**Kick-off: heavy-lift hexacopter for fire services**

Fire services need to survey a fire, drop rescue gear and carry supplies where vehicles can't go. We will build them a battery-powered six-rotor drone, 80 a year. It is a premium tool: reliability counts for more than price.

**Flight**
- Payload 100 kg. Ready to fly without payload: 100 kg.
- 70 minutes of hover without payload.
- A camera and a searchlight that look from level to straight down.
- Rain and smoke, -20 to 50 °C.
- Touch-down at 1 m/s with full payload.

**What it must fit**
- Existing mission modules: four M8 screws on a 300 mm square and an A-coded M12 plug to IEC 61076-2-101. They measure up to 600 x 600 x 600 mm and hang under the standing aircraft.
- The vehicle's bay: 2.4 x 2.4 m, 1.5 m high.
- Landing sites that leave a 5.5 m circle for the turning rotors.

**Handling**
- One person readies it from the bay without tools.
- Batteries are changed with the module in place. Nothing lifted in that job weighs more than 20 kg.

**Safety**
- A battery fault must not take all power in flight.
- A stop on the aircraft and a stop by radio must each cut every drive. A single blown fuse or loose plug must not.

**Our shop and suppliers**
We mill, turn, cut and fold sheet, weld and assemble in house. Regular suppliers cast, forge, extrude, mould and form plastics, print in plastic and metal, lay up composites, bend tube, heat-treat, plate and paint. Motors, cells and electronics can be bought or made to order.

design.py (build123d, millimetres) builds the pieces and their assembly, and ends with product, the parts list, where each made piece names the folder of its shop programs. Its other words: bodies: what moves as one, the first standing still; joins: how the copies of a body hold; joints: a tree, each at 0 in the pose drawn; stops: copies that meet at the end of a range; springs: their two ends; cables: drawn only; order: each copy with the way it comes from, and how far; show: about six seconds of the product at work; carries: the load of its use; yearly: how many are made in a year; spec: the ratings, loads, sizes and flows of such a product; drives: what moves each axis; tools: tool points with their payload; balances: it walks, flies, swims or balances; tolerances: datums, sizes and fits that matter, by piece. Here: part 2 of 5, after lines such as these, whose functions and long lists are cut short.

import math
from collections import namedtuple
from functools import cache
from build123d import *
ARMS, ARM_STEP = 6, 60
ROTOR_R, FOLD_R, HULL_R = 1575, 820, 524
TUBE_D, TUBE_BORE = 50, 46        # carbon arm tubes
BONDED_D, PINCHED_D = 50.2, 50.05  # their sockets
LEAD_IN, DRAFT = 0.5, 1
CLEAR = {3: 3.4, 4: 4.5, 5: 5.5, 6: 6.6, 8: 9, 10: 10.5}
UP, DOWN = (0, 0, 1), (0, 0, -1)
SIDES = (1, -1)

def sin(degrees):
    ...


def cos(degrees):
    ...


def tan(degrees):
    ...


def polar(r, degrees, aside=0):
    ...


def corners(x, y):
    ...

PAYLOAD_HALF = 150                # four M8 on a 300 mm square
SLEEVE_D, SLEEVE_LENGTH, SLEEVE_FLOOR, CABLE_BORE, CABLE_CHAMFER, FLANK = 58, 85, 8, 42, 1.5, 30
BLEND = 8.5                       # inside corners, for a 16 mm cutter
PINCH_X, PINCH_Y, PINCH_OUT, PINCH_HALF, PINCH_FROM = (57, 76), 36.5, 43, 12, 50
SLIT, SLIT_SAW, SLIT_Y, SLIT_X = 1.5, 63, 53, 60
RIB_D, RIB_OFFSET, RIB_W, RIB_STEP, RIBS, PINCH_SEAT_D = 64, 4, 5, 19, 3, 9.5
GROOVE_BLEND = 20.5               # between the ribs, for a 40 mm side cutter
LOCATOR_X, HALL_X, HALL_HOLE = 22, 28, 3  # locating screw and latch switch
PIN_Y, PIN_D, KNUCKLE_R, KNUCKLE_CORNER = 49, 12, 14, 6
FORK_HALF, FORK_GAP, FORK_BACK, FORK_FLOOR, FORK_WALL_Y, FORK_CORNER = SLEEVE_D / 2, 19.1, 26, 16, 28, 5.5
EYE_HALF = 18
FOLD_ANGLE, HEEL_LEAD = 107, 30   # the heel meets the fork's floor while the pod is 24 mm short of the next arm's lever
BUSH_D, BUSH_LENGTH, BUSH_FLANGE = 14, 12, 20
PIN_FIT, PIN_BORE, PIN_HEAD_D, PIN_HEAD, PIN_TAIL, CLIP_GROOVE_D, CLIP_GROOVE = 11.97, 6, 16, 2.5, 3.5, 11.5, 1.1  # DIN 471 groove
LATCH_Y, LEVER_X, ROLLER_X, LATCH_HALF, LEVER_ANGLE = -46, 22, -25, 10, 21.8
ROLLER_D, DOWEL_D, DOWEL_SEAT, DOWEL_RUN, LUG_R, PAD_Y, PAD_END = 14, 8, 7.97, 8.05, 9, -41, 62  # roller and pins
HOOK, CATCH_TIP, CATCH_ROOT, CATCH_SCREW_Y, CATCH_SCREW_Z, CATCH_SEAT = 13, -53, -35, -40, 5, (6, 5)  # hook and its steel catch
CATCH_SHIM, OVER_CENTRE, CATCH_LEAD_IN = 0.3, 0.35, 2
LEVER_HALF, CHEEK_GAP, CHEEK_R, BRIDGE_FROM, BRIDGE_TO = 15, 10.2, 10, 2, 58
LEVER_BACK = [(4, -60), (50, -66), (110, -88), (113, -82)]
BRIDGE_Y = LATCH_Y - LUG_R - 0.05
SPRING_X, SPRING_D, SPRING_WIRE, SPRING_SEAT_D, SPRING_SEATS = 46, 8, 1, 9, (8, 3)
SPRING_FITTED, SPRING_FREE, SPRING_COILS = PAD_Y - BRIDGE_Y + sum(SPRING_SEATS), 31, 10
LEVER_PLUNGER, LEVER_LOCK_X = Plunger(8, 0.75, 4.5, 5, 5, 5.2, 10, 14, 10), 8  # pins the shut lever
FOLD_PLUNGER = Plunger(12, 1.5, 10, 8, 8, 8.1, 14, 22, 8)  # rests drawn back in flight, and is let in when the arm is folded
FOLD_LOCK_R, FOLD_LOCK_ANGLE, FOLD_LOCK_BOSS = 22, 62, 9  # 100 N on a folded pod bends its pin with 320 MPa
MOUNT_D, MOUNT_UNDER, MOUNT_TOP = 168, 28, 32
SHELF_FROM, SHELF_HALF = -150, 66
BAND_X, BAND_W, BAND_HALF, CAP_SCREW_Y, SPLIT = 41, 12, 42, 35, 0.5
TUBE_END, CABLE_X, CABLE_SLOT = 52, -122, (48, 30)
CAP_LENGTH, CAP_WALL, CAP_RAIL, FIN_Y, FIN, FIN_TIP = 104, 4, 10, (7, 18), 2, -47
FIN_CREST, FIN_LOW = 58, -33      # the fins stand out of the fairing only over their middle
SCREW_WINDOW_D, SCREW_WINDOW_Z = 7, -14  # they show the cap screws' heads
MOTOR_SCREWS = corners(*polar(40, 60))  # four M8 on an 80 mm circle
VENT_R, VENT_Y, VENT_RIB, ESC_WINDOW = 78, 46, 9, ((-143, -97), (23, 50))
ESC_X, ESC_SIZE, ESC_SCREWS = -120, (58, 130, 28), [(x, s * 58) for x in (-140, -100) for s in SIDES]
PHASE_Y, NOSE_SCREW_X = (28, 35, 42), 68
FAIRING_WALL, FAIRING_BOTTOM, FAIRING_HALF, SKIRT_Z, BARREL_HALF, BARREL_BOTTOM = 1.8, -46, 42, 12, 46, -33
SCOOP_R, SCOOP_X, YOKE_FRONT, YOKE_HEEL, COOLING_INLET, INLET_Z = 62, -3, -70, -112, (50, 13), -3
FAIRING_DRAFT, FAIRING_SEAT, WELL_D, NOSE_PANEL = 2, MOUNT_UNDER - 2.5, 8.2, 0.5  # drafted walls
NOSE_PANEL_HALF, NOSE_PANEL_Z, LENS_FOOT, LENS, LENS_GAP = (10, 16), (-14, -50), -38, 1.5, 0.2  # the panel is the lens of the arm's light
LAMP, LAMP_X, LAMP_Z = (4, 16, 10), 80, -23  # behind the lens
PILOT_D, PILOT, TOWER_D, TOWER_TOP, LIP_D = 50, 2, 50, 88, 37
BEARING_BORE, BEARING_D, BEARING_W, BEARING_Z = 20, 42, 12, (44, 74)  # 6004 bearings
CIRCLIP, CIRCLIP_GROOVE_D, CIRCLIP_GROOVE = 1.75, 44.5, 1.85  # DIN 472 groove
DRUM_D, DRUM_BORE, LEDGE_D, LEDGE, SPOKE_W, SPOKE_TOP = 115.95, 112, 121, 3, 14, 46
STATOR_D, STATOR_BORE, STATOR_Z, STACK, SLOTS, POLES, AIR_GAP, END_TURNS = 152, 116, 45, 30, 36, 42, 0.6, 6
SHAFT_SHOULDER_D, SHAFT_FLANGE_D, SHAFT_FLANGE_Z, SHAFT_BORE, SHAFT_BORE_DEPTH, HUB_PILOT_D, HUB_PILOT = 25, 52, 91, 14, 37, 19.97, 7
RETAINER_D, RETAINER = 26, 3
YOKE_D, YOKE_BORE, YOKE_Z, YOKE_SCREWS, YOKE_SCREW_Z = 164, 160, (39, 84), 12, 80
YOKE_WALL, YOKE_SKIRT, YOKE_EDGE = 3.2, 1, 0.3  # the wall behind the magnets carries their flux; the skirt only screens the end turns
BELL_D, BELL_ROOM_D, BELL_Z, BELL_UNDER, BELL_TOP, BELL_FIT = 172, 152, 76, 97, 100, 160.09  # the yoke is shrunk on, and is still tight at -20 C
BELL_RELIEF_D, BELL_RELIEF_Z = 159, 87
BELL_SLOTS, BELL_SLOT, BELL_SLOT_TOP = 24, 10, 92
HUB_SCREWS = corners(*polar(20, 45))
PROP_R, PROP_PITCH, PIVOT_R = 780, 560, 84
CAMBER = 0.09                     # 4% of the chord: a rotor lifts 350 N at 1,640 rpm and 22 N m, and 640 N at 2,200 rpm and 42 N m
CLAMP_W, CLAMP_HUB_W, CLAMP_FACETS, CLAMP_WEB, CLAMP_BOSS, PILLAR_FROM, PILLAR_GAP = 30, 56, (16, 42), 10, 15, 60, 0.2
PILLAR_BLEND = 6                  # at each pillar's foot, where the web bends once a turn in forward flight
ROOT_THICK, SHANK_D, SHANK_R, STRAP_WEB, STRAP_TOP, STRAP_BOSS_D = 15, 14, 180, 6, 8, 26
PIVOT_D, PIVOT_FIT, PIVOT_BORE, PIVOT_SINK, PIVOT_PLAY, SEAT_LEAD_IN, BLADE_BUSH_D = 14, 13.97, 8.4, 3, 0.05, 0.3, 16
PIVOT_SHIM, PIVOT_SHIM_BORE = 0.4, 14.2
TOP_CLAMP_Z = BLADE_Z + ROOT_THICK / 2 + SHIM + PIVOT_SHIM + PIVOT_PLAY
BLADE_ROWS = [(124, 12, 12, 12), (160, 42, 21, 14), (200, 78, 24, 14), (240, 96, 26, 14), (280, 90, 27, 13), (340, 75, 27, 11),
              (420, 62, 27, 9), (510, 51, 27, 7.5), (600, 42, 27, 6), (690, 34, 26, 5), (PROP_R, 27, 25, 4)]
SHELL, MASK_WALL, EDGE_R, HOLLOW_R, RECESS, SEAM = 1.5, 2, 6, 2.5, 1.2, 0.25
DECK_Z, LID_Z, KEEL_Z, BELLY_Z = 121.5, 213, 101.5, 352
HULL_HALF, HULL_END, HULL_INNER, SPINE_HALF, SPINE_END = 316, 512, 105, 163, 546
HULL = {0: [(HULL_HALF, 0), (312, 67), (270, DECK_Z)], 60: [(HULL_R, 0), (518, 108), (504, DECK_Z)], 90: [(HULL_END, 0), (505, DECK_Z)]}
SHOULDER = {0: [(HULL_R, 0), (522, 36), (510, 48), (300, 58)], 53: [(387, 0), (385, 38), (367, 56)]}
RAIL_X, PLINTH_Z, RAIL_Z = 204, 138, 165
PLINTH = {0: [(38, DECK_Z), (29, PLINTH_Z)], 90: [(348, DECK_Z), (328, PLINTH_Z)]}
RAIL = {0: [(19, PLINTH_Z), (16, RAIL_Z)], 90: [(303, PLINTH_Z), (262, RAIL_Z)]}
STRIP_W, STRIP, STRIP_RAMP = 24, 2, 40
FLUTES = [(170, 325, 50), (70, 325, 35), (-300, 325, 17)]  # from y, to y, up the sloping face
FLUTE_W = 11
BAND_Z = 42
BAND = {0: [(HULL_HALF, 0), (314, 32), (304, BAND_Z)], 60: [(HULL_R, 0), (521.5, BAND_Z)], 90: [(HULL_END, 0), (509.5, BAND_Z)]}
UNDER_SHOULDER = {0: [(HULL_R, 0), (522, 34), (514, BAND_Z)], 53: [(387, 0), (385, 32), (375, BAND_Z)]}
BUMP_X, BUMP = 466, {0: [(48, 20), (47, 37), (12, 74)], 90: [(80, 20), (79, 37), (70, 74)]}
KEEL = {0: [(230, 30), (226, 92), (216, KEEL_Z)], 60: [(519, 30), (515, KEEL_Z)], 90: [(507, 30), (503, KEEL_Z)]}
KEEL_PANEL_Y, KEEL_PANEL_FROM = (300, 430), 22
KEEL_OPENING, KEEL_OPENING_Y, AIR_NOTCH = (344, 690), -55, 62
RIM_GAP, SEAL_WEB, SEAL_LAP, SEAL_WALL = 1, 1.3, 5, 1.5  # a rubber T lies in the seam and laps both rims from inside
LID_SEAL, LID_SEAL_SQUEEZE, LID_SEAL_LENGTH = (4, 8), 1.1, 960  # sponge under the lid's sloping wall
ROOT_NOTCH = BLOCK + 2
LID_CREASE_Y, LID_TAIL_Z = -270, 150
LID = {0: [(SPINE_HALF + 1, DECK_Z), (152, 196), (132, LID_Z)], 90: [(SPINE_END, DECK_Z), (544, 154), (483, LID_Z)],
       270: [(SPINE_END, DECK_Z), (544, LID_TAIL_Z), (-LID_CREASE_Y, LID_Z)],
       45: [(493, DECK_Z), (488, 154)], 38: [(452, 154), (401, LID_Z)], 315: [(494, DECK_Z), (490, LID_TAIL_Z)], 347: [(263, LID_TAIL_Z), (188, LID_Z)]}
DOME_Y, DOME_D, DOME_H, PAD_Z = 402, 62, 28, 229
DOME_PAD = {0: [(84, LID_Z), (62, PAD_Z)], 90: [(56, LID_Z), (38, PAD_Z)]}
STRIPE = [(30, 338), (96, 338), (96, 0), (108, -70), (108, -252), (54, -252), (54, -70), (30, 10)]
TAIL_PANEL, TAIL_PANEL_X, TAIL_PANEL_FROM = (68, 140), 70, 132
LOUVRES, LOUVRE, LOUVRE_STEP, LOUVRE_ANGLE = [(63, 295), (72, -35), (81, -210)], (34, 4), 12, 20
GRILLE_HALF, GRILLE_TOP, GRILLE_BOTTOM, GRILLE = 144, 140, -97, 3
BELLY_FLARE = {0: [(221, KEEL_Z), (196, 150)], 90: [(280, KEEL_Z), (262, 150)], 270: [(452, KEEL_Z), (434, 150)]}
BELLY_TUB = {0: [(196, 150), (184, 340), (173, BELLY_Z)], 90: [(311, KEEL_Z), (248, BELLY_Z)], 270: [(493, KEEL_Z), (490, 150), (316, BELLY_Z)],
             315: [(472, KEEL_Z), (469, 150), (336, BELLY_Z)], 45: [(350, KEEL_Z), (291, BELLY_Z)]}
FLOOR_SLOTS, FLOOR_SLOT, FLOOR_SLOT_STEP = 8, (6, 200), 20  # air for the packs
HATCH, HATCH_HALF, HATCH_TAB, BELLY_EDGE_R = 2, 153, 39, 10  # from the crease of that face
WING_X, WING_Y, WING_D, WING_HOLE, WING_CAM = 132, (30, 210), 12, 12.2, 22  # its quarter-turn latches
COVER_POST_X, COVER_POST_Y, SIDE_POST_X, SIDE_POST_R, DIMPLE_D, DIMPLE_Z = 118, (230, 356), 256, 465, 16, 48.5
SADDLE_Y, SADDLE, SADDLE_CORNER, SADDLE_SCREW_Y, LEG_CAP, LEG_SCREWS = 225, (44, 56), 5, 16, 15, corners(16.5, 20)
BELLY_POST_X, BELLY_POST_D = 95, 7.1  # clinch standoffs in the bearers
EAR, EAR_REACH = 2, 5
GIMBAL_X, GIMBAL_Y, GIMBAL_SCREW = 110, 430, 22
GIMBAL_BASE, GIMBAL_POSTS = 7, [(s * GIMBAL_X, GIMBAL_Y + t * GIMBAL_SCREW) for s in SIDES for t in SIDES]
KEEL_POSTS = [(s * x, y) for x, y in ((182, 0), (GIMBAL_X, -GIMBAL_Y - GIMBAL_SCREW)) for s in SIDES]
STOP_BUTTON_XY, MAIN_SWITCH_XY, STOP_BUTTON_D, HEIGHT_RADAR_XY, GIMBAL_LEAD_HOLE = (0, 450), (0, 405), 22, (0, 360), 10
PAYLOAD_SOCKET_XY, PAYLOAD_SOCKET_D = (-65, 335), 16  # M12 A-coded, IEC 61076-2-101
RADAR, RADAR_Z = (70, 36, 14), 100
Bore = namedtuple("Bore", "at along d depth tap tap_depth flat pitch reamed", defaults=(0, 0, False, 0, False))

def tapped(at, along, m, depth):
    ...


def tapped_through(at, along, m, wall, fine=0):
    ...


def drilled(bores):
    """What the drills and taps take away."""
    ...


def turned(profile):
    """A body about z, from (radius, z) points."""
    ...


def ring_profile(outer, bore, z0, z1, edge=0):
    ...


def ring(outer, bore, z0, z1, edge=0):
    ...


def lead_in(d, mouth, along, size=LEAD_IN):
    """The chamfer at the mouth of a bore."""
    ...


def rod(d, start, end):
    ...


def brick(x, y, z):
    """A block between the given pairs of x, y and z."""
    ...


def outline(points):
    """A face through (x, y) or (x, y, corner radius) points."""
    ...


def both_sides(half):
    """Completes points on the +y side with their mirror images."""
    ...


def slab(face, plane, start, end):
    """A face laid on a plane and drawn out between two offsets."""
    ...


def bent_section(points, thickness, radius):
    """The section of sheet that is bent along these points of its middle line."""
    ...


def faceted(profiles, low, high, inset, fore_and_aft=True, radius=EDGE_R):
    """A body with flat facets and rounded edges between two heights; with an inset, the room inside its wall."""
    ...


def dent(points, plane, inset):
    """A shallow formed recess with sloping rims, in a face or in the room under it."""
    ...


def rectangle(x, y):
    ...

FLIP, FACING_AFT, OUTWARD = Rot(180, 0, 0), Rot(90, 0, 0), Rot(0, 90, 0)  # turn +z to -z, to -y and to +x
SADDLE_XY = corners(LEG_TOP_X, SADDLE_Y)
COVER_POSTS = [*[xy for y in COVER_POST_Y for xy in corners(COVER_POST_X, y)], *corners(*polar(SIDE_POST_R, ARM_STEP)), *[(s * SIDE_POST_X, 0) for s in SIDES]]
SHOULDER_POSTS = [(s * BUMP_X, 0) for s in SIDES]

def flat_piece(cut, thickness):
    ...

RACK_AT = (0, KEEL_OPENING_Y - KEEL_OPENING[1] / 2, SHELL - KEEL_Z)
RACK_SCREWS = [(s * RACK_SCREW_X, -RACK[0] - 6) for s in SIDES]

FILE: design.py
def sleeve_section(half, blend=BLEND, ribbed=False):
    """Across a hinge half: the sleeve, a bar of this half height on the knuckle's side, and the latch's bar."""
    with BuildSketch() as section:
        Circle(SLEEVE_D / 2)
        if ribbed:
            with Locations((RIB_OFFSET, 0)):
                Circle(RIB_D / 2)
        for side, high, radius in ((1, half, blend), (-1, LATCH_HALF, BLEND)):
            with Locations((side * 40, 0)):
                Rectangle(80, 2 * high)
            fillet([v for v in section.vertices() if abs(abs(v.Y) - high) < 0.01 and 0 < side * v.X < 60], radius)
    return section.sketch


RIB_X = [FORK_BACK + k * RIB_STEP for k in range(RIBS)]


def ribbed_sleeve(way):
    """From the back of the knuckle to the tube's end."""
    spans = [(sleeve_section(PINCH_HALF), FORK_BACK, SLEEVE_LENGTH), (sleeve_section(PINCH_HALF, GROOVE_BLEND), RIB_X[0], RIB_X[-1]),
             *[(sleeve_section(PINCH_HALF, ribbed=True), x, x + RIB_W) for x in RIB_X]]
    return [slab(section, Plane.YZ, way * start, way * end) for section, start, end in spans]


def pinch_lug(way):
    """In plan, from the tube's end toward the joint."""
    return [(way * SLEEVE_LENGTH, PINCH_OUT, 3), (way * PINCH_FROM, PINCH_OUT, 4), (way * (PINCH_FROM - 6), FLANK, BLEND)]


def sleeve_holes(way):
    cheek = PINCH_HALF - SLIT / 2
    return [*[Bore((way * x, PINCH_Y, PINCH_HALF), DOWN, CLEAR[5], cheek + 0.1, flat=True) for x in PINCH_X],
            *[tapped_through((way * x, PINCH_Y, -PINCH_HALF), UP, 5, cheek) for x in PINCH_X],
            tapped_through((way * LOCATOR_X, 0, SLEEVE_D / 2), DOWN, 4, (SLEEVE_D - PINCHED_D) / 2)]


def sleeve_hollow(way):
    """The tube's socket, the cable way, the slit and the seat of the pinch screw between the ribs."""
    r = PINCHED_D / 2
    bore = turned([(0, -1), (CABLE_BORE / 2, -1), (CABLE_BORE / 2, SLEEVE_FLOOR), (r, SLEEVE_FLOOR), (r, SLEEVE_LENGTH - LEAD_IN), (r + LEAD_IN, SLEEVE_LENGTH), (0, SLEEVE_LENGTH)])
    with BuildPart() as slit:
        with BuildSketch():
            with Locations((way * (SLIT_X + 30), SLIT_Y)):
                SlotCenterToCenter(60, SLIT_SAW)
        extrude(amount=SLIT / 2, both=True)
    seat = rod(PINCH_SEAT_D, (way * PINCH_X[0], PINCH_Y, PINCH_HALF), (way * PINCH_X[0], PINCH_Y, RIB_D))
    return [Rot(0, 90 * way, 0) * bore, lead_in(CABLE_BORE, (0, 0, 0), (way, 0, 0), CABLE_CHAMFER), slit.part, seat]


CATCH_R, CATCH_BACK, CATCH_KNEE = LEVER_X - ROLLER_X - ROLLER_D / 2, -HOOK - CATCH_SHIM, -FLANK - BLEND
CATCH_SCREWS = [(CATCH_SCREW_Y, s * CATCH_SCREW_Z) for s in SIDES]


def catch_plan(stock=0):
    """With stock on its back, as it is before grinding. The track rises toward its tip, so load draws the roller further in."""
    back = CATCH_BACK + stock
    with BuildSketch() as plan:
        add(outline([(back, CATCH_TIP), (back, CATCH_KNEE - 2 * stock), (CATCH_BACK - (CATCH_ROOT - CATCH_KNEE) / 2, CATCH_ROOT), (ROLLER_X, CATCH_ROOT), (ROLLER_X, CATCH_TIP)]))
        with Locations((LEVER_X, LATCH_Y - OVER_CENTRE)):
            Circle(CATCH_R, mode=Mode.INTERSECT)
        fillet(plan.vertices().sort_by_distance((ROLLER_X, CATCH_TIP, 0))[0], CATCH_LEAD_IN)
    return plan.sketch


def catch_holes(stock=0):
    return [tapped_through((CATCH_BACK + stock, y, z), (-1, 0, 0), 3, CATCH_R - LEVER_X + CATCH_BACK) for y, z in CATCH_SCREWS]


def make_latch_catch():
    """The roller's hardened track. Drawn about the joint face."""
    with BuildPart() as catch:
        extrude(catch_plan(), LATCH_HALF, both=True)
        add(drilled(catch_holes()), mode=Mode.SUBTRACT)
    return catch.part


def catch_shim_cut():
    with BuildSketch() as shim:
        add(outline(rectangle((CATCH_TIP, CATCH_KNEE), (-LATCH_HALF, LATCH_HALF))))
        with Locations(*[(y + 3, z) for y, z in CATCH_SCREWS]):
            SlotCenterToCenter(6, CLEAR[3], mode=Mode.SUBTRACT)
    return shim.sketch


def make_catch_shim():
    """Slides in behind the slackened catch. Chosen in steps of 0.05 until the lever snaps over and draws the joint faces together."""
    return flat_piece(catch_shim_cut(), CATCH_SHIM)


def fold_lock(angle=0):
    """Where the fold's plunger stands; with an angle, the spot of the eye that comes over it then."""
    x, y = polar(FOLD_LOCK_R, FOLD_LOCK_ANGLE - angle)
    return x, PIN_Y + y


def fixed_half_plan(lower_cheek=False):
    """The lower cheek reaches further, round the fold's plunger."""
    low, high = PIN_Y - KNUCKLE_R, PIN_Y + KNUCKLE_R
    x, y = (v + FOLD_LOCK_BOSS for v in fold_lock())
    boss = [(-KNUCKLE_R, high, BLEND), (y - high - KNUCKLE_R, y, FOLD_LOCK_BOSS), (x + 0.5, y, FOLD_LOCK_BOSS)]
    return outline([(-SLEEVE_LENGTH, -FLANK), *pinch_lug(-1), (-FORK_BACK, FLANK, BLEND), (-FORK_BACK, high, 5), *(boss if lower_cheek else [(KNUCKLE_R + 1, high, KNUCKLE_R)]),
                    (KNUCKLE_R + 1, low, KNUCKLE_CORNER), (0, low), (0, LATCH_Y + 2), (-5, CATCH_TIP), (-HOOK, CATCH_TIP), (-HOOK, -FLANK, BLEND)])


def hook_holes():
    return [Bore((0, y, z), (-1, 0, 0), d, depth, flat=flat) for d, depth, flat in ((*CATCH_SEAT, True), (CLEAR[3], HOOK + 0.5, False)) for y, z in CATCH_SCREWS]


def fork_gap():
    return outline(both_sides([(FORK_WALL_Y, FORK_GAP, FORK_CORNER), (80, FORK_GAP)]))


def fixed_half_holes():
    return [*sleeve_holes(-1), Bore((-HALL_X, -FLANK, 0), (0, 1, 0), HALL_HOLE, 8), tapped_through((*fold_lock(), -FORK_HALF), UP, FOLD_PLUNGER.m, FORK_HALF - FORK_GAP, FOLD_PLUNGER.pitch)]


def make_fixed_half():
    with BuildPart() as half:
        add([slab(sleeve_section(PINCH_HALF), Plane.YZ, -FORK_BACK, 0), *ribbed_sleeve(-1)])
        add(brick((-FORK_BACK, FORK_BACK), (0, 80), (-FORK_HALF, FORK_HALF)))
        add(slab(fixed_half_plan(), Plane.XY, -FORK_GAP, RIB_D) + slab(fixed_half_plan(lower_cheek=True), Plane.XY, -RIB_D, -FORK_GAP), mode=Mode.INTERSECT)
        add(slab(fork_gap(), Plane.YZ, -FORK_FLOOR, FORK_BACK), mode=Mode.SUBTRACT)
        add(sleeve_hollow(-1), mode=Mode.SUBTRACT)
        with Locations((0, PIN_Y)):
            Hole(PIN_D / 2)
        add([lead_in(PIN_D, (0, PIN_Y, FORK_HALF), DOWN), *drilled([*hook_holes(), *fixed_half_holes()])], mode=Mode.SUBTRACT)
    return half.part


def moving_half_plan():
    low, high, lug = PIN_Y - KNUCKLE_R, PIN_Y + KNUCKLE_R, LATCH_Y - LUG_R
    heel = polar(FORK_FLOOR / cos(HEEL_LEAD), 180 - FOLD_ANGLE - HEEL_LEAD)
    ramp = LEVER_X + LUG_R * math.tan(math.radians(55 / 2))
    return outline([(SLEEVE_LENGTH, -FLANK), *pinch_lug(1), (FORK_BACK, FLANK, BLEND), (heel[0], PIN_Y + heel[1]), (1, high), (-KNUCKLE_R, high, KNUCKLE_R), (-KNUCKLE_R, low, KNUCKLE_CORNER),
                    (0, low), (0, lug, 1), (ramp, lug, LUG_R), (ramp + (PAD_Y - lug) / math.tan(math.radians(55)), PAD_Y, BLEND), (PAD_END, PAD_Y), (PAD_END + 11, -FLANK, BLEND)])


def moving_half_holes():
    locks = [Bore(mouth, UP, lock.hole, lock.stroke) for lock, mouth in ((LEVER_PLUNGER, (LEVER_LOCK_X, LATCH_Y, -LATCH_HALF)), (FOLD_PLUNGER, (*fold_lock(FOLD_ANGLE), -EYE_HALF)))]
    return [*sleeve_holes(1), Bore((SPRING_X, PAD_Y, 0), (0, 1, 0), SPRING_SEAT_D, SPRING_SEATS[0], flat=True), *locks]


def make_moving_half():
    with BuildPart() as half:
        add([slab(sleeve_section(EYE_HALF), Plane.YZ, -KNUCKLE_R, FORK_BACK), *ribbed_sleeve(1)])
        add(slab(moving_half_plan(), Plane.XY, -RIB_D, RIB_D), mode=Mode.INTERSECT)
        add(sleeve_hollow(1), mode=Mode.SUBTRACT)
        with Locations((0, PIN_Y)):
            Hole(BUSH_D / 2)
        with Locations((LEVER_X, LATCH_Y)):
            Hole(DOWEL_RUN / 2)
        add(drilled(moving_half_holes()), mode=Mode.SUBTRACT)
    return half.part


LEVER_PINS = [(LEVER_X, LATCH_Y), (ROLLER_X, LATCH_Y)]


def lever_plan():
    return outline([(ROLLER_X - CHEEK_R, LATCH_Y + CHEEK_R, 9), (ROLLER_X - CHEEK_R, LATCH_Y - CHEEK_R, 8), LEVER_BACK[0], (*LEVER_BACK[1], 30), (*LEVER_BACK[2], 2), (*LEVER_BACK[3], 2),
                    (BRIDGE_TO + 8, BRIDGE_Y - 9, 12), (BRIDGE_TO, BRIDGE_Y), (LEVER_X + 5, LATCH_Y + CHEEK_R, CHEEK_R)])


def lever_mouth():
    """Between the cheeks, where the roller lies."""
    return outline(both_sides([(-50, CHEEK_GAP), (BRIDGE_FROM, CHEEK_GAP, 5.5)]))


def lever_holes():
    return [tapped_through((LEVER_LOCK_X, LATCH_Y, -LEVER_HALF), UP, LEVER_PLUNGER.m, LEVER_HALF - CHEEK_GAP, LEVER_PLUNGER.pitch)]


def make_latch_lever():
    """With its plunger pulled, pressing its tail toward the tube lifts the roller from behind the catch. Drawn about the joint face."""
    with BuildPart() as lever:
        extrude(lever_plan(), LEVER_HALF, both=True)
        with Locations(*LEVER_PINS):
            Hole(DOWEL_SEAT / 2)
        add([lead_in(DOWEL_SEAT, (x, y, LEVER_HALF), DOWN) for x, y in LEVER_PINS], mode=Mode.SUBTRACT)
        add([brick((-50, 80), (BRIDGE_Y, 0), (-CHEEK_GAP, CHEEK_GAP)), slab(lever_mouth(), Plane.XZ, 0, 80)], mode=Mode.SUBTRACT)
        add(drilled([Bore((SPRING_X, BRIDGE_Y, 0), (0, -1, 0), SPRING_SEAT_D, SPRING_SEATS[1], flat=True), *lever_holes()]), mode=Mode.SUBTRACT)
    return lever.part


ROLLER_PROFILE = ring_profile(ROLLER_D, DOWEL_RUN, 0, 2 * LATCH_HALF, 0.3)


def make_latch_roller():
    return turned(ROLLER_PROFILE)


PIN_GRIP = 2 * FORK_HALF + 0.2
PIN_PROFILE = [(PIN_FIT / 2 - LEAD_IN, -PIN_GRIP - PIN_TAIL), (PIN_FIT / 2, -PIN_GRIP - PIN_TAIL + LEAD_IN), (PIN_FIT / 2, 0), (PIN_HEAD_D / 2, 0), (PIN_HEAD_D / 2, PIN_HEAD)]
PIN_HOLLOW = Bore((0, 0, -PIN_GRIP - PIN_TAIL), UP, PIN_BORE, PIN_GRIP)


def make_fold_pin():
    with BuildPart() as pin:
        add(turned([(0, -PIN_GRIP - PIN_TAIL), *PIN_PROFILE, (0, PIN_HEAD)]))
        add([ring(PIN_HEAD_D, CLIP_GROOVE_D, -PIN_GRIP - CLIP_GROOVE, -PIN_GRIP), *drilled([PIN_HOLLOW])], mode=Mode.SUBTRACT)
    return pin.part


def make_latch_spring():
    return ring(SPRING_D, SPRING_D - 2 * SPRING_WIRE, 0, SPRING_FITTED)


# ================================================================ pods and motors
CAP_SCREWS = corners(BAND_X, CAP_SCREW_Y)


def mount_plan():
    with BuildSketch() as plan:
        Circle(MOUNT_D / 2)
        add(outline(both_sides([(SHELF_FROM, SHELF_HALF, 6), (0, SHELF_HALF)])))
        fillet([v for v in plan.vertices() if abs(abs(v.Y) - SHELF_HALF) < 0.01 and v.X > -70], BLEND)
    return plan.sketch


def mount_windows():
    """Under the controller and all round under the windings, and the way for the arm's cables."""
    heel = -BAND_X - BAND_W / 2 - 2
    with BuildSketch() as windows:
        add(outline([(heel, ESC_WINDOW[1][0]), (heel, VENT_Y, 3), (MOUNT_D, VENT_Y), (0, MOUNT_D), (-MOUNT_D, ESC_WINDOW[1][0])]))
        Circle(VENT_R, mode=Mode.INTERSECT)
        fillet([v for v in windows.vertices() if v.Y < VENT_Y - 10 or v.X > 0], 4.5)
        add(outline([(x, y, 4.5) for x, y in rectangle(*ESC_WINDOW)]))
        brow = VENT_Y - VENT_RIB
        add(outline([(-heel, VENT_RIB, 4.5), (VENT_R, VENT_RIB, 4.5), (VENT_R - VENT_RIB, brow, 4.5), (-heel, brow, 4.5)]))
        mirror(about=Plane.XZ)
        add(outline(both_sides([(x, ESC_WINDOW[1][0] - VENT_RIB, 4.5) for x in (heel, 2 - VENT_R)])))
        with Locations((CABLE_X, 0)):
            SlotOverall(*CABLE_SLOT)
    return windows.sketch


def mount_bands():
    with BuildSketch() as bands:
        with GridLocations(2 * BAND_X, 0, 2, 1):
            RectangleRounded(BAND_W, 2 * BAND_HALF, 3)
    return bands.sketch


def mount_holes():
    return [*[tapped((x, y, SPLIT), UP, 6, 15.5) for x, y in CAP_SCREWS], tapped_through((NOSE_SCREW_X, 0, MOUNT_TOP), DOWN, 4, MOUNT_TOP - MOUNT_UNDER),
            *[Bore((x, y, MOUNT_TOP), DOWN, CLEAR[m], MOUNT_TOP - MOUNT_UNDER + 1) for points, m in ((MOTOR_SCREWS, 8), (ESC_SCREWS, 4)) for x, y in points]]


def make_motor_mount():
    with BuildPart() as mount:
        add(slab(mount_plan(), Plane.XY, MOUNT_UNDER, MOUNT_TOP))
        with BuildSketch(Plane.XY.offset(SPLIT)):
            add(mount_bands())
        extrude(amount=MOUNT_UNDER - SPLIT)
        add(rod(PINCHED_D, (SHELF_FROM - 1, 0, 0), (MOUNT_D, 0, 0)), mode=Mode.SUBTRACT)
        extrude(mount_windows(), MOUNT_TOP, dir=UP, mode=Mode.SUBTRACT)
        Hole(PILOT_D / 2)
        add([lead_in(PILOT_D, (0, 0, MOUNT_TOP), DOWN), *drilled(mount_holes())], mode=Mode.SUBTRACT)
    return mount.part

def clamp_cap_section():
    with BuildSketch() as section:
        Circle(PINCHED_D / 2 + CAP_WALL)
        Rectangle(2 * BAND_HALF, CAP_RAIL, align=(Align.CENTER, Align.MAX))
        with Locations(*[(s * y, 0) for y in FIN_Y for s in SIDES]):
            Rectangle(FIN, -FIN_TIP, align=(Align.CENTER, Align.MAX))
        Circle(PINCHED_D / 2, mode=Mode.SUBTRACT)
        with Locations((0, -SPLIT)):
            Rectangle(100, 50, align=(Align.CENTER, Align.MIN), mode=Mode.SUBTRACT)
        fillet([v for v in section.vertices() if abs(v.X) > 1], 0.8)
    return section.sketch


CAP_CROWN = -PINCHED_D / 2 - CAP_WALL


def clamp_cap_holes():
    return [*[Bore((x, y, -SPLIT), DOWN, CLEAR[6], CAP_RAIL) for x, y in CAP_SCREWS], tapped_through((0, 0, CAP_CROWN), UP, 4, CAP_WALL)]


def make_clamp_cap():
    with BuildPart() as cap:
        add(slab(clamp_cap_section(), Plane.YZ, -CAP_LENGTH / 2, CAP_LENGTH / 2))
        add([brick((s * FIN_CREST / 2, s * CAP_LENGTH), (-BAND_HALF, BAND_HALF), (FIN_LOW, FIN_TIP - 1)) for s in SIDES], mode=Mode.SUBTRACT)
        add(drilled(clamp_cap_holes()), mode=Mode.SUBTRACT)
    return cap.part


def lean(z):
    """How far the fairing's draft has drawn its walls in at this height."""
    return (MOUNT_UNDER - z) * tan(FAIRING_DRAFT)


@cache
def fairing_body(inset):
    """Round under the motor, tapering to the clamp, scooped at the sides and flaring again under the controller."""
    top, r, bottom, skirt = MOUNT_UNDER, MOUNT_D / 2 - inset, FAIRING_BOTTOM + inset, SKIRT_Z + inset / 3

    def taper(half):
        points = [(half - inset, top), (half - inset - lean(skirt), skirt), (FAIRING_HALF - inset / 2, bottom, 12 - inset)]
        return outline([*points, *[(-p[0], *p[1:]) for p in points[::-1]]])

    heel, front, step = SHELF_FROM + inset, YOKE_FRONT - inset, CAP_LENGTH / 2 + 2 + inset
    with BuildPart() as yoke:
        add(slab(taper(SHELF_HALF), Plane.YZ, SHELF_FROM, YOKE_FRONT))
        side = outline([(heel, top), (heel + 2 * lean(skirt - 4), skirt - 4), (YOKE_HEEL + inset / 2, bottom), (front - lean(bottom), bottom), (front, top)])
        add(slab(side, Plane.XZ, -100, 100), mode=Mode.INTERSECT)
    with BuildPart() as body:
        add(turned([(0, top), (r, top), (r - lean(-24), -24), (r - 5, -38 + inset / 2), (r - 12, bottom - 1), (0, bottom - 1)]))
        add(slab(taper(MOUNT_D / 2 + 1), Plane.YZ, YOKE_FRONT - 8, 100), mode=Mode.INTERSECT)
        add(slab(taper(BARREL_HALF + 10), Plane.YZ, YOKE_FRONT - 8, YOKE_FRONT + 22))
        for s in SIDES:
            scoop = Pos(SCOOP_X, s * (BARREL_HALF - inset), SKIRT_Z) * Rot(-s * FAIRING_DRAFT, 0, 0)
            add(scoop * rod(2 * (SCOOP_R + inset), (0, 0, -SCOOP_R), (0, s * 60, -SCOOP_R)), mode=Mode.SUBTRACT)
        floor = BARREL_BOTTOM + inset
        add(slab(outline([(-100, floor), (step, floor), (step + lean(-60) - lean(floor), -60), (-100, -60)]), Plane.XZ, -100, 100), mode=Mode.SUBTRACT)
        add(yoke.part)
    return body.part


FAIRING_SCREWS = [*ESC_SCREWS, (NOSE_SCREW_X, 0)]


def screw_well(d, top):
    """Widens toward the fairing's underside."""
    return turned([(0, top), (d / 2, top), (d / 2 + (top - FAIRING_BOTTOM + 1) * tan(DRAFT), FAIRING_BOTTOM - 1), (0, FAIRING_BOTTOM - 1)])


def nose_panel(foot=NOSE_PANEL_Z[1], inset=0):
    (narrow, wide), (top, bottom) = NOSE_PANEL_HALF, NOSE_PANEL_Z
    half = narrow + (wide - narrow) * (top - foot) / (top - bottom) - inset
    face = outline([(half, foot), (narrow - inset, top - inset, 5), (inset - narrow, top - inset, 5), (-half, foot)])
    return slab(face, Plane.YZ, NOSE_SCREW_X + 8, MOUNT_D)


def lamp_window(reach, play=0):
    with BuildPart() as window:
        with BuildSketch(Plane.YZ.offset(LAMP_X - LAMP[0])):
            with Locations((0, LAMP_Z)):
                RectangleRounded(LAMP[1] + 1 - play, LAMP[2] + 1 - play, 1.5)
        extrude(amount=reach)
    return window.part


def make_pod_lens():
    """Lies in the panel of the fairing's nose; the pad on its back stands in the window and carries the lamp."""
    with BuildPart() as lens:
        add(nose_panel(LENS_FOOT + 0.5, LENS_GAP))
        add(Pos(-NOSE_PANEL, 0, 0) * fairing_body(0), mode=Mode.SUBTRACT)
        add(lamp_window(10, 2 * LENS_GAP) & brick((LAMP_X, MOUNT_D), (-20, 20), (-50, 0)))
        add(Pos(LENS - NOSE_PANEL, 0, 0) * fairing_body(0), mode=Mode.INTERSECT)
    return lens.part


def fairing_skin():
    """The outside, with the panel in its nose and the wells for its screws."""
    with BuildPart() as skin:
        add(fairing_body(0))
        add(nose_panel() - Pos(-NOSE_PANEL, 0, 0) * fairing_body(0), mode=Mode.SUBTRACT)
        add([Pos(x, y) * screw_well(WELL_D, FAIRING_SEAT) for x, y in FAIRING_SCREWS], mode=Mode.SUBTRACT)
    return skin.part


def side_openings(side, reach):
    """The cooling inlet, between two small windows."""
    with BuildPart() as openings:
        with BuildSketch(Plane.XZ.offset(-side * (BARREL_HALF - 5))):
            with Locations((SCOOP_X, INLET_Z)):
                RectangleRounded(*COOLING_INLET, 3)
            with Locations(*[(s * BAND_X, SCREW_WINDOW_Z) for s in SIDES]):
                Circle(SCREW_WINDOW_D / 2)
        extrude(amount=reach, dir=(0, side, 0))
    return openings.part


def make_pod_fairing():
    way = TUBE_D / 2 + 1
    with BuildPart() as hollow:
        add(fairing_body(FAIRING_WALL))
        add([Pos(x, y) * screw_well(WELL_D + 2 * FAIRING_WALL, MOUNT_UNDER) for x, y in FAIRING_SCREWS], mode=Mode.SUBTRACT)
        add([slab(outline([(x - 2.5, MOUNT_UNDER), (x + 2.5, MOUNT_UNDER), (x + 3, 0), (x - 3, 0)]), Plane.XZ, -y, -1.2 * y) for x, y in ESC_SCREWS], mode=Mode.SUBTRACT)
    with BuildPart() as fairing:
        add(fairing_skin())
        add(hollow.part, mode=Mode.SUBTRACT)
        add([rod(CLEAR[4], (x, y, 0), (x, y, MOUNT_TOP)) for x, y in FAIRING_SCREWS], mode=Mode.SUBTRACT)
        tube_way = outline([(way + 1, MOUNT_TOP), (way, -way, way - 1), (-way, -way, way - 1), (-way - 1, MOUNT_TOP)])
        add(slab(tube_way, Plane.YZ, SHELF_FROM - 1, YOKE_HEEL + 5), mode=Mode.SUBTRACT)
        add(brick((-CAP_LENGTH / 2 - 1, CAP_LENGTH / 2 + 1), (-FIN_Y[1] - 4, FIN_Y[1] + 4), (-60, -20)), mode=Mode.SUBTRACT)
        add([*[side_openings(s, 10) for s in SIDES], lamp_window(10)], mode=Mode.SUBTRACT)
    return fairing.part


CARRIER_FOOT, DRUM_TOP, LIP_Z = MOUNT_TOP - PILOT, STATOR_Z + STACK, BEARING_Z[1] + BEARING_W
CARRIER_BASE = [(PILOT_D / 2 - 0.02 - LEAD_IN, CARRIER_FOOT), (PILOT_D / 2 - 0.02, CARRIER_FOOT + LEAD_IN), (PILOT_D / 2 - 0.02, MOUNT_TOP), (DRUM_D / 2, MOUNT_TOP),
                (DRUM_D / 2, STATOR_Z - 2 * LEDGE), (LEDGE_D / 2, STATOR_Z - LEDGE), (LEDGE_D / 2, STATOR_Z)]
CARRIER_HEAD = [(TOWER_D / 2, TOWER_TOP), (TOWER_D / 2, DRUM_TOP), (DRUM_D / 2 - LEAD_IN, DRUM_TOP), (DRUM_D / 2, DRUM_TOP - LEAD_IN), (DRUM_D / 2, STATOR_Z), (LEDGE_D / 2, STATOR_Z)]
CARRIER_BORE = [(BEARING_D / 2 + LEAD_IN, CARRIER_FOOT), (BEARING_D / 2, CARRIER_FOOT + LEAD_IN), (BEARING_D / 2, LIP_Z), (LIP_D / 2, LIP_Z), (LIP_D / 2, TOWER_TOP)]


def carrier_holes():
    return [tapped_through((x, y, MOUNT_TOP), UP, 8, SPOKE_TOP - MOUNT_TOP) for x, y in MOTOR_SCREWS]


def carrier_windows():
    with BuildSketch() as windows:
        Circle(DRUM_BORE / 2 - 0.5)
        Circle(TOWER_D / 2 + 2, mode=Mode.SUBTRACT)
        for x, y in MOTOR_SCREWS[:2]:
            Rectangle(2 * DRUM_BORE, SPOKE_W, rotation=math.degrees(math.atan2(y, x)), mode=Mode.SUBTRACT)
        fillet([v for v in windows.vertices() if abs(v.Y) > 1], 4.5)
    return windows.sketch


def make_stator_carrier():
    """Bearing tower and stator drum, joined by four spokes that take the motor screws."""
    with BuildPart() as carrier:
        add(turned([*CARRIER_BASE, *CARRIER_HEAD[-2::-1], *CARRIER_BORE[::-1]]))
        add(ring(CIRCLIP_GROOVE_D, 0, BEARING_Z[0] - CIRCLIP_GROOVE, BEARING_Z[0]), mode=Mode.SUBTRACT)
        add(ring(DRUM_BORE, TOWER_D, SPOKE_TOP, TOWER_TOP), mode=Mode.SUBTRACT)
        extrude(carrier_windows(), TOWER_TOP, dir=UP, mode=Mode.SUBTRACT)
        add(drilled(carrier_holes()), mode=Mode.SUBTRACT)
    return carrier.part


SPACER_LENGTH = BEARING_Z[1] - BEARING_Z[0] - BEARING_W
OUTER_SPACER_PROFILE = ring_profile(BEARING_D - 0.1, 38, 0, SPACER_LENGTH, 0.3)
INNER_SPACER_PROFILE = ring_profile(SHAFT_SHOULDER_D, BEARING_BORE + 0.1, 0, SPACER_LENGTH, 0.3)
RETAINER_PROFILE = ring_profile(RETAINER_D, 8.5, 0, RETAINER, 0.3)
MAGNET_SEAT_R, YOKE_SKIRT_R, (YOKE_FOOT, YOKE_TOP) = YOKE_D / 2 - YOKE_WALL, YOKE_D / 2 - YOKE_SKIRT, YOKE_Z
YOKE_OUTSIDE = [(YOKE_D / 2 - YOKE_EDGE, YOKE_TOP), (YOKE_D / 2, YOKE_TOP - YOKE_EDGE), (YOKE_D / 2, YOKE_FOOT + YOKE_EDGE), (YOKE_D / 2 - YOKE_EDGE, YOKE_FOOT)]
YOKE_SEATS = [(YOKE_BORE / 2 + YOKE_EDGE, YOKE_TOP), (YOKE_BORE / 2, YOKE_TOP - YOKE_EDGE), (YOKE_BORE / 2, DRUM_TOP), (MAGNET_SEAT_R + YOKE_EDGE, DRUM_TOP), (MAGNET_SEAT_R, DRUM_TOP - YOKE_EDGE)]
YOKE_MOUTH = [(YOKE_SKIRT_R + YOKE_EDGE, YOKE_FOOT), (YOKE_SKIRT_R, YOKE_FOOT + YOKE_EDGE), (YOKE_SKIRT_R, STATOR_Z), (MAGNET_SEAT_R + LEAD_IN, STATOR_Z), (MAGNET_SEAT_R, STATOR_Z + LEAD_IN)]


def make_outer_spacer():
    return turned(OUTER_SPACER_PROFILE)


def make_inner_spacer():
    return turned(INNER_SPACER_PROFILE)


def make_shaft_retainer():
    return turned(RETAINER_PROFILE)


YOKE_SCREW_ANGLES = [360 * (k + 0.25) / YOKE_SCREWS for k in range(YOKE_SCREWS)]


def yoke_holes():
    return [Bore((*polar(YOKE_D / 2, a), YOKE_SCREW_Z), (*polar(-1, a), 0), CLEAR[3], 3) for a in YOKE_SCREW_ANGLES]


def make_rotor_yoke():
    """Shrunk on the bell's fingers and screwed to every second one, above the magnets, which are bonded flush with the ends of its thick wall."""
    with BuildPart() as yoke:
        add(turned([*YOKE_OUTSIDE, *YOKE_MOUTH, *YOKE_SEATS[::-1]]))
        add(drilled(yoke_holes()), mode=Mode.SUBTRACT)
    return yoke.part


SHAFT_FOOT, SHAFT_TOP = BEARING_Z[0] + 0.3, BELL_TOP + HUB_PILOT  # short of the retainer, which clamps the inner rings
SHAFT_JOURNAL = [(BEARING_BORE / 2 - LEAD_IN, SHAFT_FOOT), (BEARING_BORE / 2, SHAFT_FOOT + LEAD_IN), (BEARING_BORE / 2, LIP_Z), (SHAFT_SHOULDER_D / 2, LIP_Z),
                 (SHAFT_SHOULDER_D / 2, SHAFT_FLANGE_Z), (SHAFT_FLANGE_D / 2, SHAFT_FLANGE_Z), (SHAFT_FLANGE_D / 2, BELL_UNDER)]
SHAFT_PILOT = [(HUB_PILOT_D / 2 - LEAD_IN, SHAFT_TOP), (HUB_PILOT_D / 2, SHAFT_TOP - LEAD_IN), (HUB_PILOT_D / 2, BELL_UNDER), (SHAFT_FLANGE_D / 2, BELL_UNDER)]
SHAFT_END_TAP, SHAFT_HOLLOW = tapped((0, 0, SHAFT_FOOT), UP, 8, 15), Bore((0, 0, SHAFT_TOP), DOWN, SHAFT_BORE, SHAFT_BORE_DEPTH)


def shaft_holes():
    return [tapped_through((x, y, BELL_UNDER), DOWN, 6, BELL_UNDER - SHAFT_FLANGE_Z) for x, y in HUB_SCREWS]


def make_motor_shaft():
    with BuildPart() as shaft:
        add(turned([(0, SHAFT_FOOT), *SHAFT_JOURNAL, *SHAFT_PILOT[-2::-1], (0, SHAFT_TOP)]))
        add(drilled([SHAFT_END_TAP, SHAFT_HOLLOW, *shaft_holes()]), mode=Mode.SUBTRACT)
    return shaft.part


BELL_OUTSIDE = [(BELL_FIT / 2 - LEAD_IN, BELL_Z), (BELL_FIT / 2, BELL_Z + LEAD_IN), (BELL_FIT / 2, YOKE_Z[1]), (BELL_D / 2, YOKE_Z[1]), (BELL_D / 2, BELL_TOP - 4)]
BELL_CROWN = [(BELL_D / 2 - 7, BELL_TOP), (BELL_D / 2, BELL_TOP - 4)]
BELL_INSIDE = [(BELL_ROOM_D / 2, BELL_Z), (BELL_ROOM_D / 2, BELL_UNDER), (BEARING_BORE / 2 + LEAD_IN, BELL_UNDER), (BEARING_BORE / 2, BELL_UNDER + LEAD_IN), (BEARING_BORE / 2, BELL_TOP)]


def bell_holes():
    return [*[Bore((x, y, BELL_TOP), DOWN, CLEAR[6], BELL_TOP - BELL_UNDER + 1) for x, y in HUB_SCREWS],
            *[tapped_through((*polar(BELL_FIT / 2, a), YOKE_SCREW_Z), (*polar(-1, a), 0), 3, (BELL_FIT - BELL_ROOM_D) / 2) for a in YOKE_SCREW_ANGLES]]


def make_rotor_bell():
    """The slots in its rim pump air through the windings; the fingers between them give as it warms, more than the steel yoke does."""
    with BuildPart() as bell:
        add(turned([*BELL_OUTSIDE, BELL_CROWN[0], *BELL_INSIDE[::-1]]))
        add(ring(BELL_RELIEF_D, 0, BELL_RELIEF_Z, BELL_UNDER), mode=Mode.SUBTRACT)
        with BuildSketch(Plane.XY.offset(BELL_SLOT_TOP)):
            with PolarLocations(YOKE_D / 2, BELL_SLOTS):
                Rectangle(20, BELL_SLOT)
        extrude(amount=BELL_Z - BELL_SLOT_TOP, mode=Mode.SUBTRACT)
        add(drilled(bell_holes()), mode=Mode.SUBTRACT)
    return bell.part


PILLAR_TO = PIVOT_R - CLAMP_W / 2 - PILLAR_GAP
PILLAR_TOP = TOP_CLAMP_Z - BELL_TOP - 0.3


def lower_clamp_holes():
    seat = CLAMP_BOSS - PIVOT_SINK
    return [*[tapped_through((s * PIVOT_R, 0, seat), DOWN, 8, seat) for s in SIDES], *[Bore((x, y, CLAMP_WEB), DOWN, CLEAR[6], CLAMP_WEB + 1) for x, y in HUB_SCREWS]]


def sleeve_seats(z, along):
    return [cut for s in SIDES for cut in (*drilled([Bore((s * PIVOT_R, 0, z), along, PIVOT_D, PIVOT_SINK, flat=True)]), lead_in(PIVOT_D, (s * PIVOT_R, 0, z), along, SEAT_LEAD_IN))]


def lower_clamp_plan():
    crown, foot = CLAMP_FACETS
    with BuildSketch() as plan:
        SlotCenterToCenter(2 * PIVOT_R, CLAMP_W)
        add(outline(both_sides([(foot, CLAMP_W / 2), (crown, CLAMP_HUB_W / 2), (-crown, CLAMP_HUB_W / 2), (-foot, CLAMP_W / 2)])))
        fillet([v for v in plan.vertices() if abs(abs(v.X) - foot) < 0.01], 12)
    return plan.sketch


def make_lower_clamp():
    """Its pillars stop the blades at a right angle."""
    with BuildPart() as clamp:
        extrude(lower_clamp_plan(), PILLAR_TOP)
        add(brick((-PILLAR_FROM, PILLAR_FROM), (-40, 40), (CLAMP_WEB, 40)), mode=Mode.SUBTRACT)
        fillet(clamp.edges().filter_by(Axis.Y).filter_by_position(Axis.Z, CLAMP_WEB - 1, CLAMP_WEB + 1), PILLAR_BLEND)
        add([brick((s * PILLAR_TO, s * 120), (-40, 40), (CLAMP_BOSS, 40)) for s in SIDES], mode=Mode.SUBTRACT)
        Hole(BEARING_BORE / 2)
        add([lead_in(BEARING_BORE, (0, 0, 0), UP), *sleeve_seats(CLAMP_BOSS, DOWN), *drilled(lower_clamp_holes())], mode=Mode.SUBTRACT)
    return clamp.part


def upper_clamp_plan():
    with BuildSketch() as plan:
        SlotCenterToCenter(2 * PIVOT_R, CLAMP_W)
        with GridLocations(PILLAR_FROM, 0, 2, 1):
            SlotOverall(48, 14, mode=Mode.SUBTRACT)
    return plan.sketch


def make_upper_clamp():
    with BuildPart() as clamp:
        extrude(upper_clamp_plan(), STRAP_WEB)
        with GridLocations(2 * PIVOT_R, 0, 2, 1):
            Cylinder(STRAP_BOSS_D / 2, STRAP_TOP, align=(Align.CENTER, Align.CENTER, Align.MIN))
            Hole(PIVOT_BORE / 2)
        add(sleeve_seats(0, UP), mode=Mode.SUBTRACT)
    return clamp.part


PIVOT_LENGTH = TOP_CLAMP_Z - BELL_TOP - CLAMP_BOSS + 2 * PIVOT_SINK


def make_pivot_sleeve():
    return ring(PIVOT_FIT, PIVOT_BORE, 0, PIVOT_LENGTH, 0.3)


def pivot_shim_cut():
    with BuildSketch() as shim:
        Circle(CLAMP_W / 2)
        Circle(PIVOT_SHIM_BORE / 2, mode=Mode.SUBTRACT)
    return shim.sketch


def make_pivot_shim():
    """Chosen from 0.1 to 0.7 in steps of 0.05 to suit the measured root, washers and seats, so that each blade has 0.03 to 0.08 of play."""
    return flat_piece(pivot_shim_cut(), PIVOT_SHIM)


def aerofoil(radius, swept, straight, thickness, hand):
    """One section of a blade. hand 1: the swept edge leads and the back is up; -1: it trails and the back is down."""
    pitch = min(math.atan(PROP_PITCH / (2 * math.pi * radius)), math.radians(22)) * min(1, (radius - BLADE_ROWS[0][0]) / 40)
    chord, camber = swept + straight, CAMBER * (swept + straight)

    def spot(u, height):
        along, height = swept - u * chord if hand > 0 else u * chord - straight, hand * height
        return radius - PIVOT_R, hand * (along * math.cos(pitch) - height * math.sin(pitch)), along * math.sin(pitch) + height * math.cos(pitch)

    back = Edge.make_bezier(spot(1, 0.5), spot(0.4, camber + 0.65 * thickness), spot(0, 0.7 * thickness), spot(0, 0))
    face = Edge.make_bezier(spot(0, 0), spot(0, -0.7 * thickness), spot(0.4, camber - 0.65 * thickness), spot(1, -0.5))
    return Wire([back, face, Edge.make_line(spot(1, -0.5), spot(1, 0.5))])


def blade(hand):
    with BuildPart() as body:
        add(Solid.make_loft([aerofoil(*row, hand) for row in BLADE_ROWS]))
        with BuildSketch():
            add(outline(both_sides([(-CLAMP_W / 2, CLAMP_W / 2, CLAMP_W / 2 - 0.2), (BLADE_ROWS[0][0] - PIVOT_R, CLAMP_W / 2, 2)])))
            Circle(BLADE_BUSH_D / 2 + 0.025, mode=Mode.SUBTRACT)
        extrude(amount=ROOT_THICK / 2, both=True)
        r, end = SHANK_D / 2, SHANK_R - PIVOT_R
        add(OUTWARD * turned([(0, CLAMP_W), (r, CLAMP_W), (r, end - 4), (r - 3, end), (0, end)]))
    return body.part


def make_upper_blade():
    return blade(1)


def make_lower_blade():
    return blade(-1)


# ================================================================ shells
SLOPE_FOOT, SLOPE_HEAD = (Vector(x, 0, z) for x, z in HULL[0][1:])
SLOPE = Plane(SLOPE_FOOT, x_dir=(0, 1, 0), z_dir=Vector(0, 1, 0).cross(SLOPE_HEAD - SLOPE_FOOT))


@cache
def side_shell_form(inset):
    with BuildPart() as form:
        add(faceted(HULL, -30, DECK_Z, inset))
        add([dent(rectangle((a, b), (up - FLUTE_W / 2, up + FLUTE_W / 2)), SLOPE, inset) for a, b, up in FLUTES], mode=Mode.SUBTRACT)
        add(faceted(SHOULDER, -20, 80, inset))
        add(Pos(BUMP_X, 0, DIMPLE_Z - inset) * turned([(0, 0), (DIMPLE_D / 2, 0), (DIMPLE_D / 2 + 10, 4), (0, 4)]), mode=Mode.SUBTRACT)
        for step, foot, head in ((PLINTH, DECK_Z, PLINTH_Z), (RAIL, PLINTH_Z, RAIL_Z)):
            add(Pos(RAIL_X, 0) * faceted(step, foot - 8, head, inset))
            fillet(form.edges(Select.NEW), HOLLOW_R + inset)
    return form.part


def root_notches(angles):
    return [Rot(0, 0, a) * brick((HULL_R - 14, HULL_R + 10), (-ROOT_NOTCH / 2, ROOT_NOTCH / 2), (-1, ROOT_NOTCH / 2)) for a in angles]


def side_shell_holes(side):
    return [Bore((x, y, z), DOWN, CLEAR[4] + 0.5, SHELL + 2) for points, z in ((COVER_POSTS, DECK_Z), (SHOULDER_POSTS, DIMPLE_Z)) for x, y in points if x * side > 0]


@cache
def make_right_shell():
    with BuildPart() as shell:
        add(side_shell_form(0))
        add(side_shell_form(SHELL), mode=Mode.SUBTRACT)
        add(brick((HULL_INNER, 600), (-600, 600), (RIM_GAP / 2, 300)), mode=Mode.INTERSECT)
        add(root_notches((0, ARM_STEP, -ARM_STEP)), mode=Mode.SUBTRACT)
        add(drilled(side_shell_holes(1)), mode=Mode.SUBTRACT)
    return shell.part


def make_left_shell():
    with BuildPart() as shell:
        add(mirror(make_right_shell(), Plane.YZ, mode=Mode.PRIVATE))
    return shell.part


RAIL_FOOT, RAIL_HEAD = RAIL[90]
RAMP_ANGLE = math.degrees(math.atan2(RAIL_HEAD[1] - RAIL_FOOT[1], RAIL_FOOT[0] - RAIL_HEAD[0]))
STRIP_KNEE = RAIL_HEAD[0] + STRIP / 2 * math.tan(math.radians(RAMP_ANGLE / 2))


def make_side_strip():
    """Lies along the rail and down its two ramps."""
    end = (STRIP_KNEE + STRIP_RAMP * cos(RAMP_ANGLE), STRIP / 2 - STRIP_RAMP * sin(RAMP_ANGLE))
    with BuildPart() as strip:
        section = bent_section([(-end[0], end[1]), (-STRIP_KNEE, STRIP / 2), (STRIP_KNEE, STRIP / 2), end], STRIP, EDGE_R)
        add(slab(section, Plane.XZ, -STRIP_W / 2, STRIP_W / 2))
    return strip.part


BUMP_Z = BUMP[0][-1][1]
KEEL_FOOT, KEEL_HEAD = (Vector(x, 0, z) for x, z in KEEL[0][:2])
KEEL_SIDE = Plane(KEEL_FOOT, x_dir=(0, 1, 0), z_dir=Vector(0, 1, 0).cross(KEEL_HEAD - KEEL_FOOT))


@cache
def lower_shell_form(inset):
    with BuildPart() as form:
        add(faceted(BAND, -30, BAND_Z, inset))
        add(faceted(UNDER_SHOULDER, -20, BAND_Z, inset))
        add([faceted(KEEL, 25, KEEL_Z, inset), *[Pos(s * BUMP_X, 0) * faceted(BUMP, 25, BUMP_Z, inset) for s in SIDES]])
        fillet(form.edges(Select.NEW), HOLLOW_R + inset)
        panels = [dent(rectangle([s * y for y in KEEL_PANEL_Y], (KEEL_PANEL_FROM, KEEL_Z)), KEEL_SIDE, inset) for s in SIDES]  # open toward the keel
        add([Rot(0, 0, a) * panel for panel in panels for a in (0, 180)], mode=Mode.SUBTRACT)
    return form.part


RADAR_SCREW_X = RADAR[0] / 2 + EAR_REACH
HEIGHT_RADAR_SCREWS = [(HEIGHT_RADAR_XY[0] + s * RADAR_SCREW_X, HEIGHT_RADAR_XY[1]) for s in SIDES]


def lower_shell_holes():
    sizes = [([*KEEL_POSTS, *GIMBAL_POSTS], CLEAR[4] + 0.5), ([*HEIGHT_RADAR_SCREWS, *[(x, RACK_AT[1] + y) for x, y in RACK_SCREWS]], CLEAR[4]), ([(s * GIMBAL_X, GIMBAL_Y) for s in SIDES], GIMBAL_LEAD_HOLE),
             ([STOP_BUTTON_XY, MAIN_SWITCH_XY], STOP_BUTTON_D + 0.5), ([PAYLOAD_SOCKET_XY], PAYLOAD_SOCKET_D + 0.2)]
    return [*[Bore((-x, y, KEEL_Z), DOWN, d, SHELL + 2) for points, d in sizes for x, y in points], *[Bore((x, y, BUMP_Z), DOWN, CLEAR[4] + 0.5, SHELL + 2) for x, y in SHOULDER_POSTS]]


def keel_opening():
    with BuildSketch() as opening:
        with Locations((0, KEEL_OPENING_Y)):
            RectangleRounded(*KEEL_OPENING, 20)
    return opening.sketch


def saddle_windows():
    with BuildSketch() as windows:
        with Locations(*SADDLE_XY):
            RectangleRounded(SADDLE[0] + 3, SADDLE[1] + 3, SADDLE_CORNER + 1.5)
    return windows.sketch


def make_lower_shell():
    """Drawn keel up, as it is formed."""
    with BuildPart() as shell:
        add(lower_shell_form(0))
        add(lower_shell_form(SHELL), mode=Mode.SUBTRACT)
        split(bisect_by=Plane.XY.offset(RIM_GAP / 2))
        add(root_notches(range(0, 360, ARM_STEP)), mode=Mode.SUBTRACT)
        add([brick((-HULL_INNER, HULL_INNER), (s * (HULL_END - 20), s * (HULL_END + 10)), (-1, AIR_NOTCH)) for s in SIDES], mode=Mode.SUBTRACT)
        with BuildSketch(Plane.XY.offset(BAND_Z - 8)):
            add([keel_opening(), saddle_windows()])
        extrude(amount=KEEL_Z, mode=Mode.SUBTRACT)
        add(drilled(lower_shell_holes()), mode=Mode.SUBTRACT)
    return shell.part


def seam_seal(start, facets, end):
    """Follows facets between two cuts; each is a compass angle and a distance."""
    def line(inset):
        sides = [start, *[(a, d - inset) for a, d in facets], end]
        return [((d * sin(b) - e * sin(a)) / sin(b - a), (e * cos(a) - d * cos(b)) / sin(b - a)) for (a, d), (b, e) in zip(sides, sides[1:])]

    back = SHELL + 0.25 + SEAL_WALL
    with BuildPart() as seal:
        for width, half in ((back, SEAL_WEB / 2), (SEAL_WALL, SEAL_LAP)):
            add(slab(bent_section(line(back - width / 2), width, EDGE_R - back), Plane.XY, -half, half))
    return seal.part


def make_side_seal():
    return seam_seal((90, ROOT_NOTCH / 2), [(0, HULL_R), (53, SHOULDER[53][0][0]), (0, HULL_HALF), (ARM_STEP, HULL_R)], (ARM_STEP + 90, -ROOT_NOTCH / 2))


def make_end_seal():
    return seam_seal((ARM_STEP + 90, ROOT_NOTCH / 2), [(ARM_STEP, HULL_R), (90, HULL_END)], (0, HULL_INNER))


def make_lid_seal():
    """Stands on a side shell and leans with the lid's wall, which squeezes it."""
    (foot, low), (knee, top) = LID[0][:2]
    width, high = LID_SEAL
    x, lean = foot - SHELL + LID_SEAL_SQUEEZE, high * (foot - knee) / (top - low)
    return slab(outline([(x, 0), (x - lean, high), (x - lean - width, high), (x - width, 0)]), Plane.XZ, -LID_SEAL_LENGTH / 2, LID_SEAL_LENGTH / 2)


TAIL_SLOPE = Plane((0, LID_CREASE_Y, LID_Z), x_dir=(1, 0, 0), z_dir=(0, LID_TAIL_Z - LID_Z, LID[270][1][0] + LID_CREASE_Y))


@cache
def lid_form(inset):
    with BuildPart() as form:
        add(faceted(LID, DECK_Z - 30, LID_Z, inset, fore_and_aft=False))
        for s in SIDES:
            add(dent([(s * x, y) for x, y in STRIPE], Plane.XY.offset(LID_Z), inset), mode=Mode.SUBTRACT)
            panel = rectangle([s * TAIL_PANEL_X + t * TAIL_PANEL[0] / 2 for t in SIDES], [t * TAIL_PANEL[1] / 2 - TAIL_PANEL_FROM for t in SIDES])
            add(dent(panel, TAIL_SLOPE, inset), mode=Mode.SUBTRACT)
        add(Pos(0, DOME_Y) * faceted(DOME_PAD, LID_Z - 1, PAD_Z, inset))
    return form.part


LID_SCREWS = corners(COVER_POST_X, COVER_POST_Y[0])
LOUVRE_PLACES = [(s * x, y + k * LOUVRE_STEP, s * LOUVRE_ANGLE) for x, y in LOUVRES for s in SIDES for k in range(-2, 3)]


def lid_holes():
    return [*[Bore((x, y, LID_Z), DOWN, CLEAR[4] + 0.5, SHELL + 2) for x, y in LID_SCREWS], Bore((0, DOME_Y, PAD_Z), DOWN, 12.5, SHELL + 2)]

def make_spine_lid():
    with BuildPart() as lid:
        add(lid_form(0))
        add(lid_form(SHELL), mode=Mode.SUBTRACT)
        split(bisect_by=Plane.XY.offset(DECK_Z + SEAM))
        add(brick((-GRILLE_HALF, GRILLE_HALF), (-SPINE_END - 5, -SPINE_END + 12), (0, GRILLE_TOP)), mode=Mode.SUBTRACT)
        with BuildSketch(Plane.XY.offset(LID_Z - 10)):
            with Locations(*[Location((x, y), a) for x, y, a in LOUVRE_PLACES]):
                SlotOverall(*LOUVRE)
        extrude(amount=12, mode=Mode.SUBTRACT)
        add(drilled(lid_holes()), mode=Mode.SUBTRACT)
    return lid.part


@cache
def belly_form(inset):
    with BuildPart() as form:
        add(faceted(BELLY_TUB, KEEL_Z - 20, BELLY_Z, inset, fore_and_aft=False, radius=BELLY_EDGE_R))
        add(faceted(BELLY_FLARE, KEEL_Z - 15, 170, inset, fore_and_aft=False, radius=BELLY_EDGE_R))
        fillet([edge for edge in form.edges(Select.NEW) if edge.bounding_box().max.Z > KEEL_Z - 10], HOLLOW_R + inset)
    return form.part


BELLY_POSTS = corners(BELLY_POST_X, PAYLOAD_HALF)
FLOOR_SLOT_X = [(k - (FLOOR_SLOTS - 1) / 2) * FLOOR_SLOT_STEP for k in range(FLOOR_SLOTS)]
REAR_RIM, REAR_CREASE, REAR_FOOT = (Vector(0, -y, z) for y, z in BELLY_TUB[270])
HATCH_FACE = Plane(REAR_CREASE, x_dir=(1, 0, 0), z_dir=Vector(1, 0, 0).cross(REAR_FOOT - REAR_CREASE))
HATCH_BEND = (REAR_CREASE - REAR_RIM).get_angle(REAR_FOOT - REAR_CREASE)
WINGS = [(s * WING_X, y) for y in WING_Y for s in SIDES]
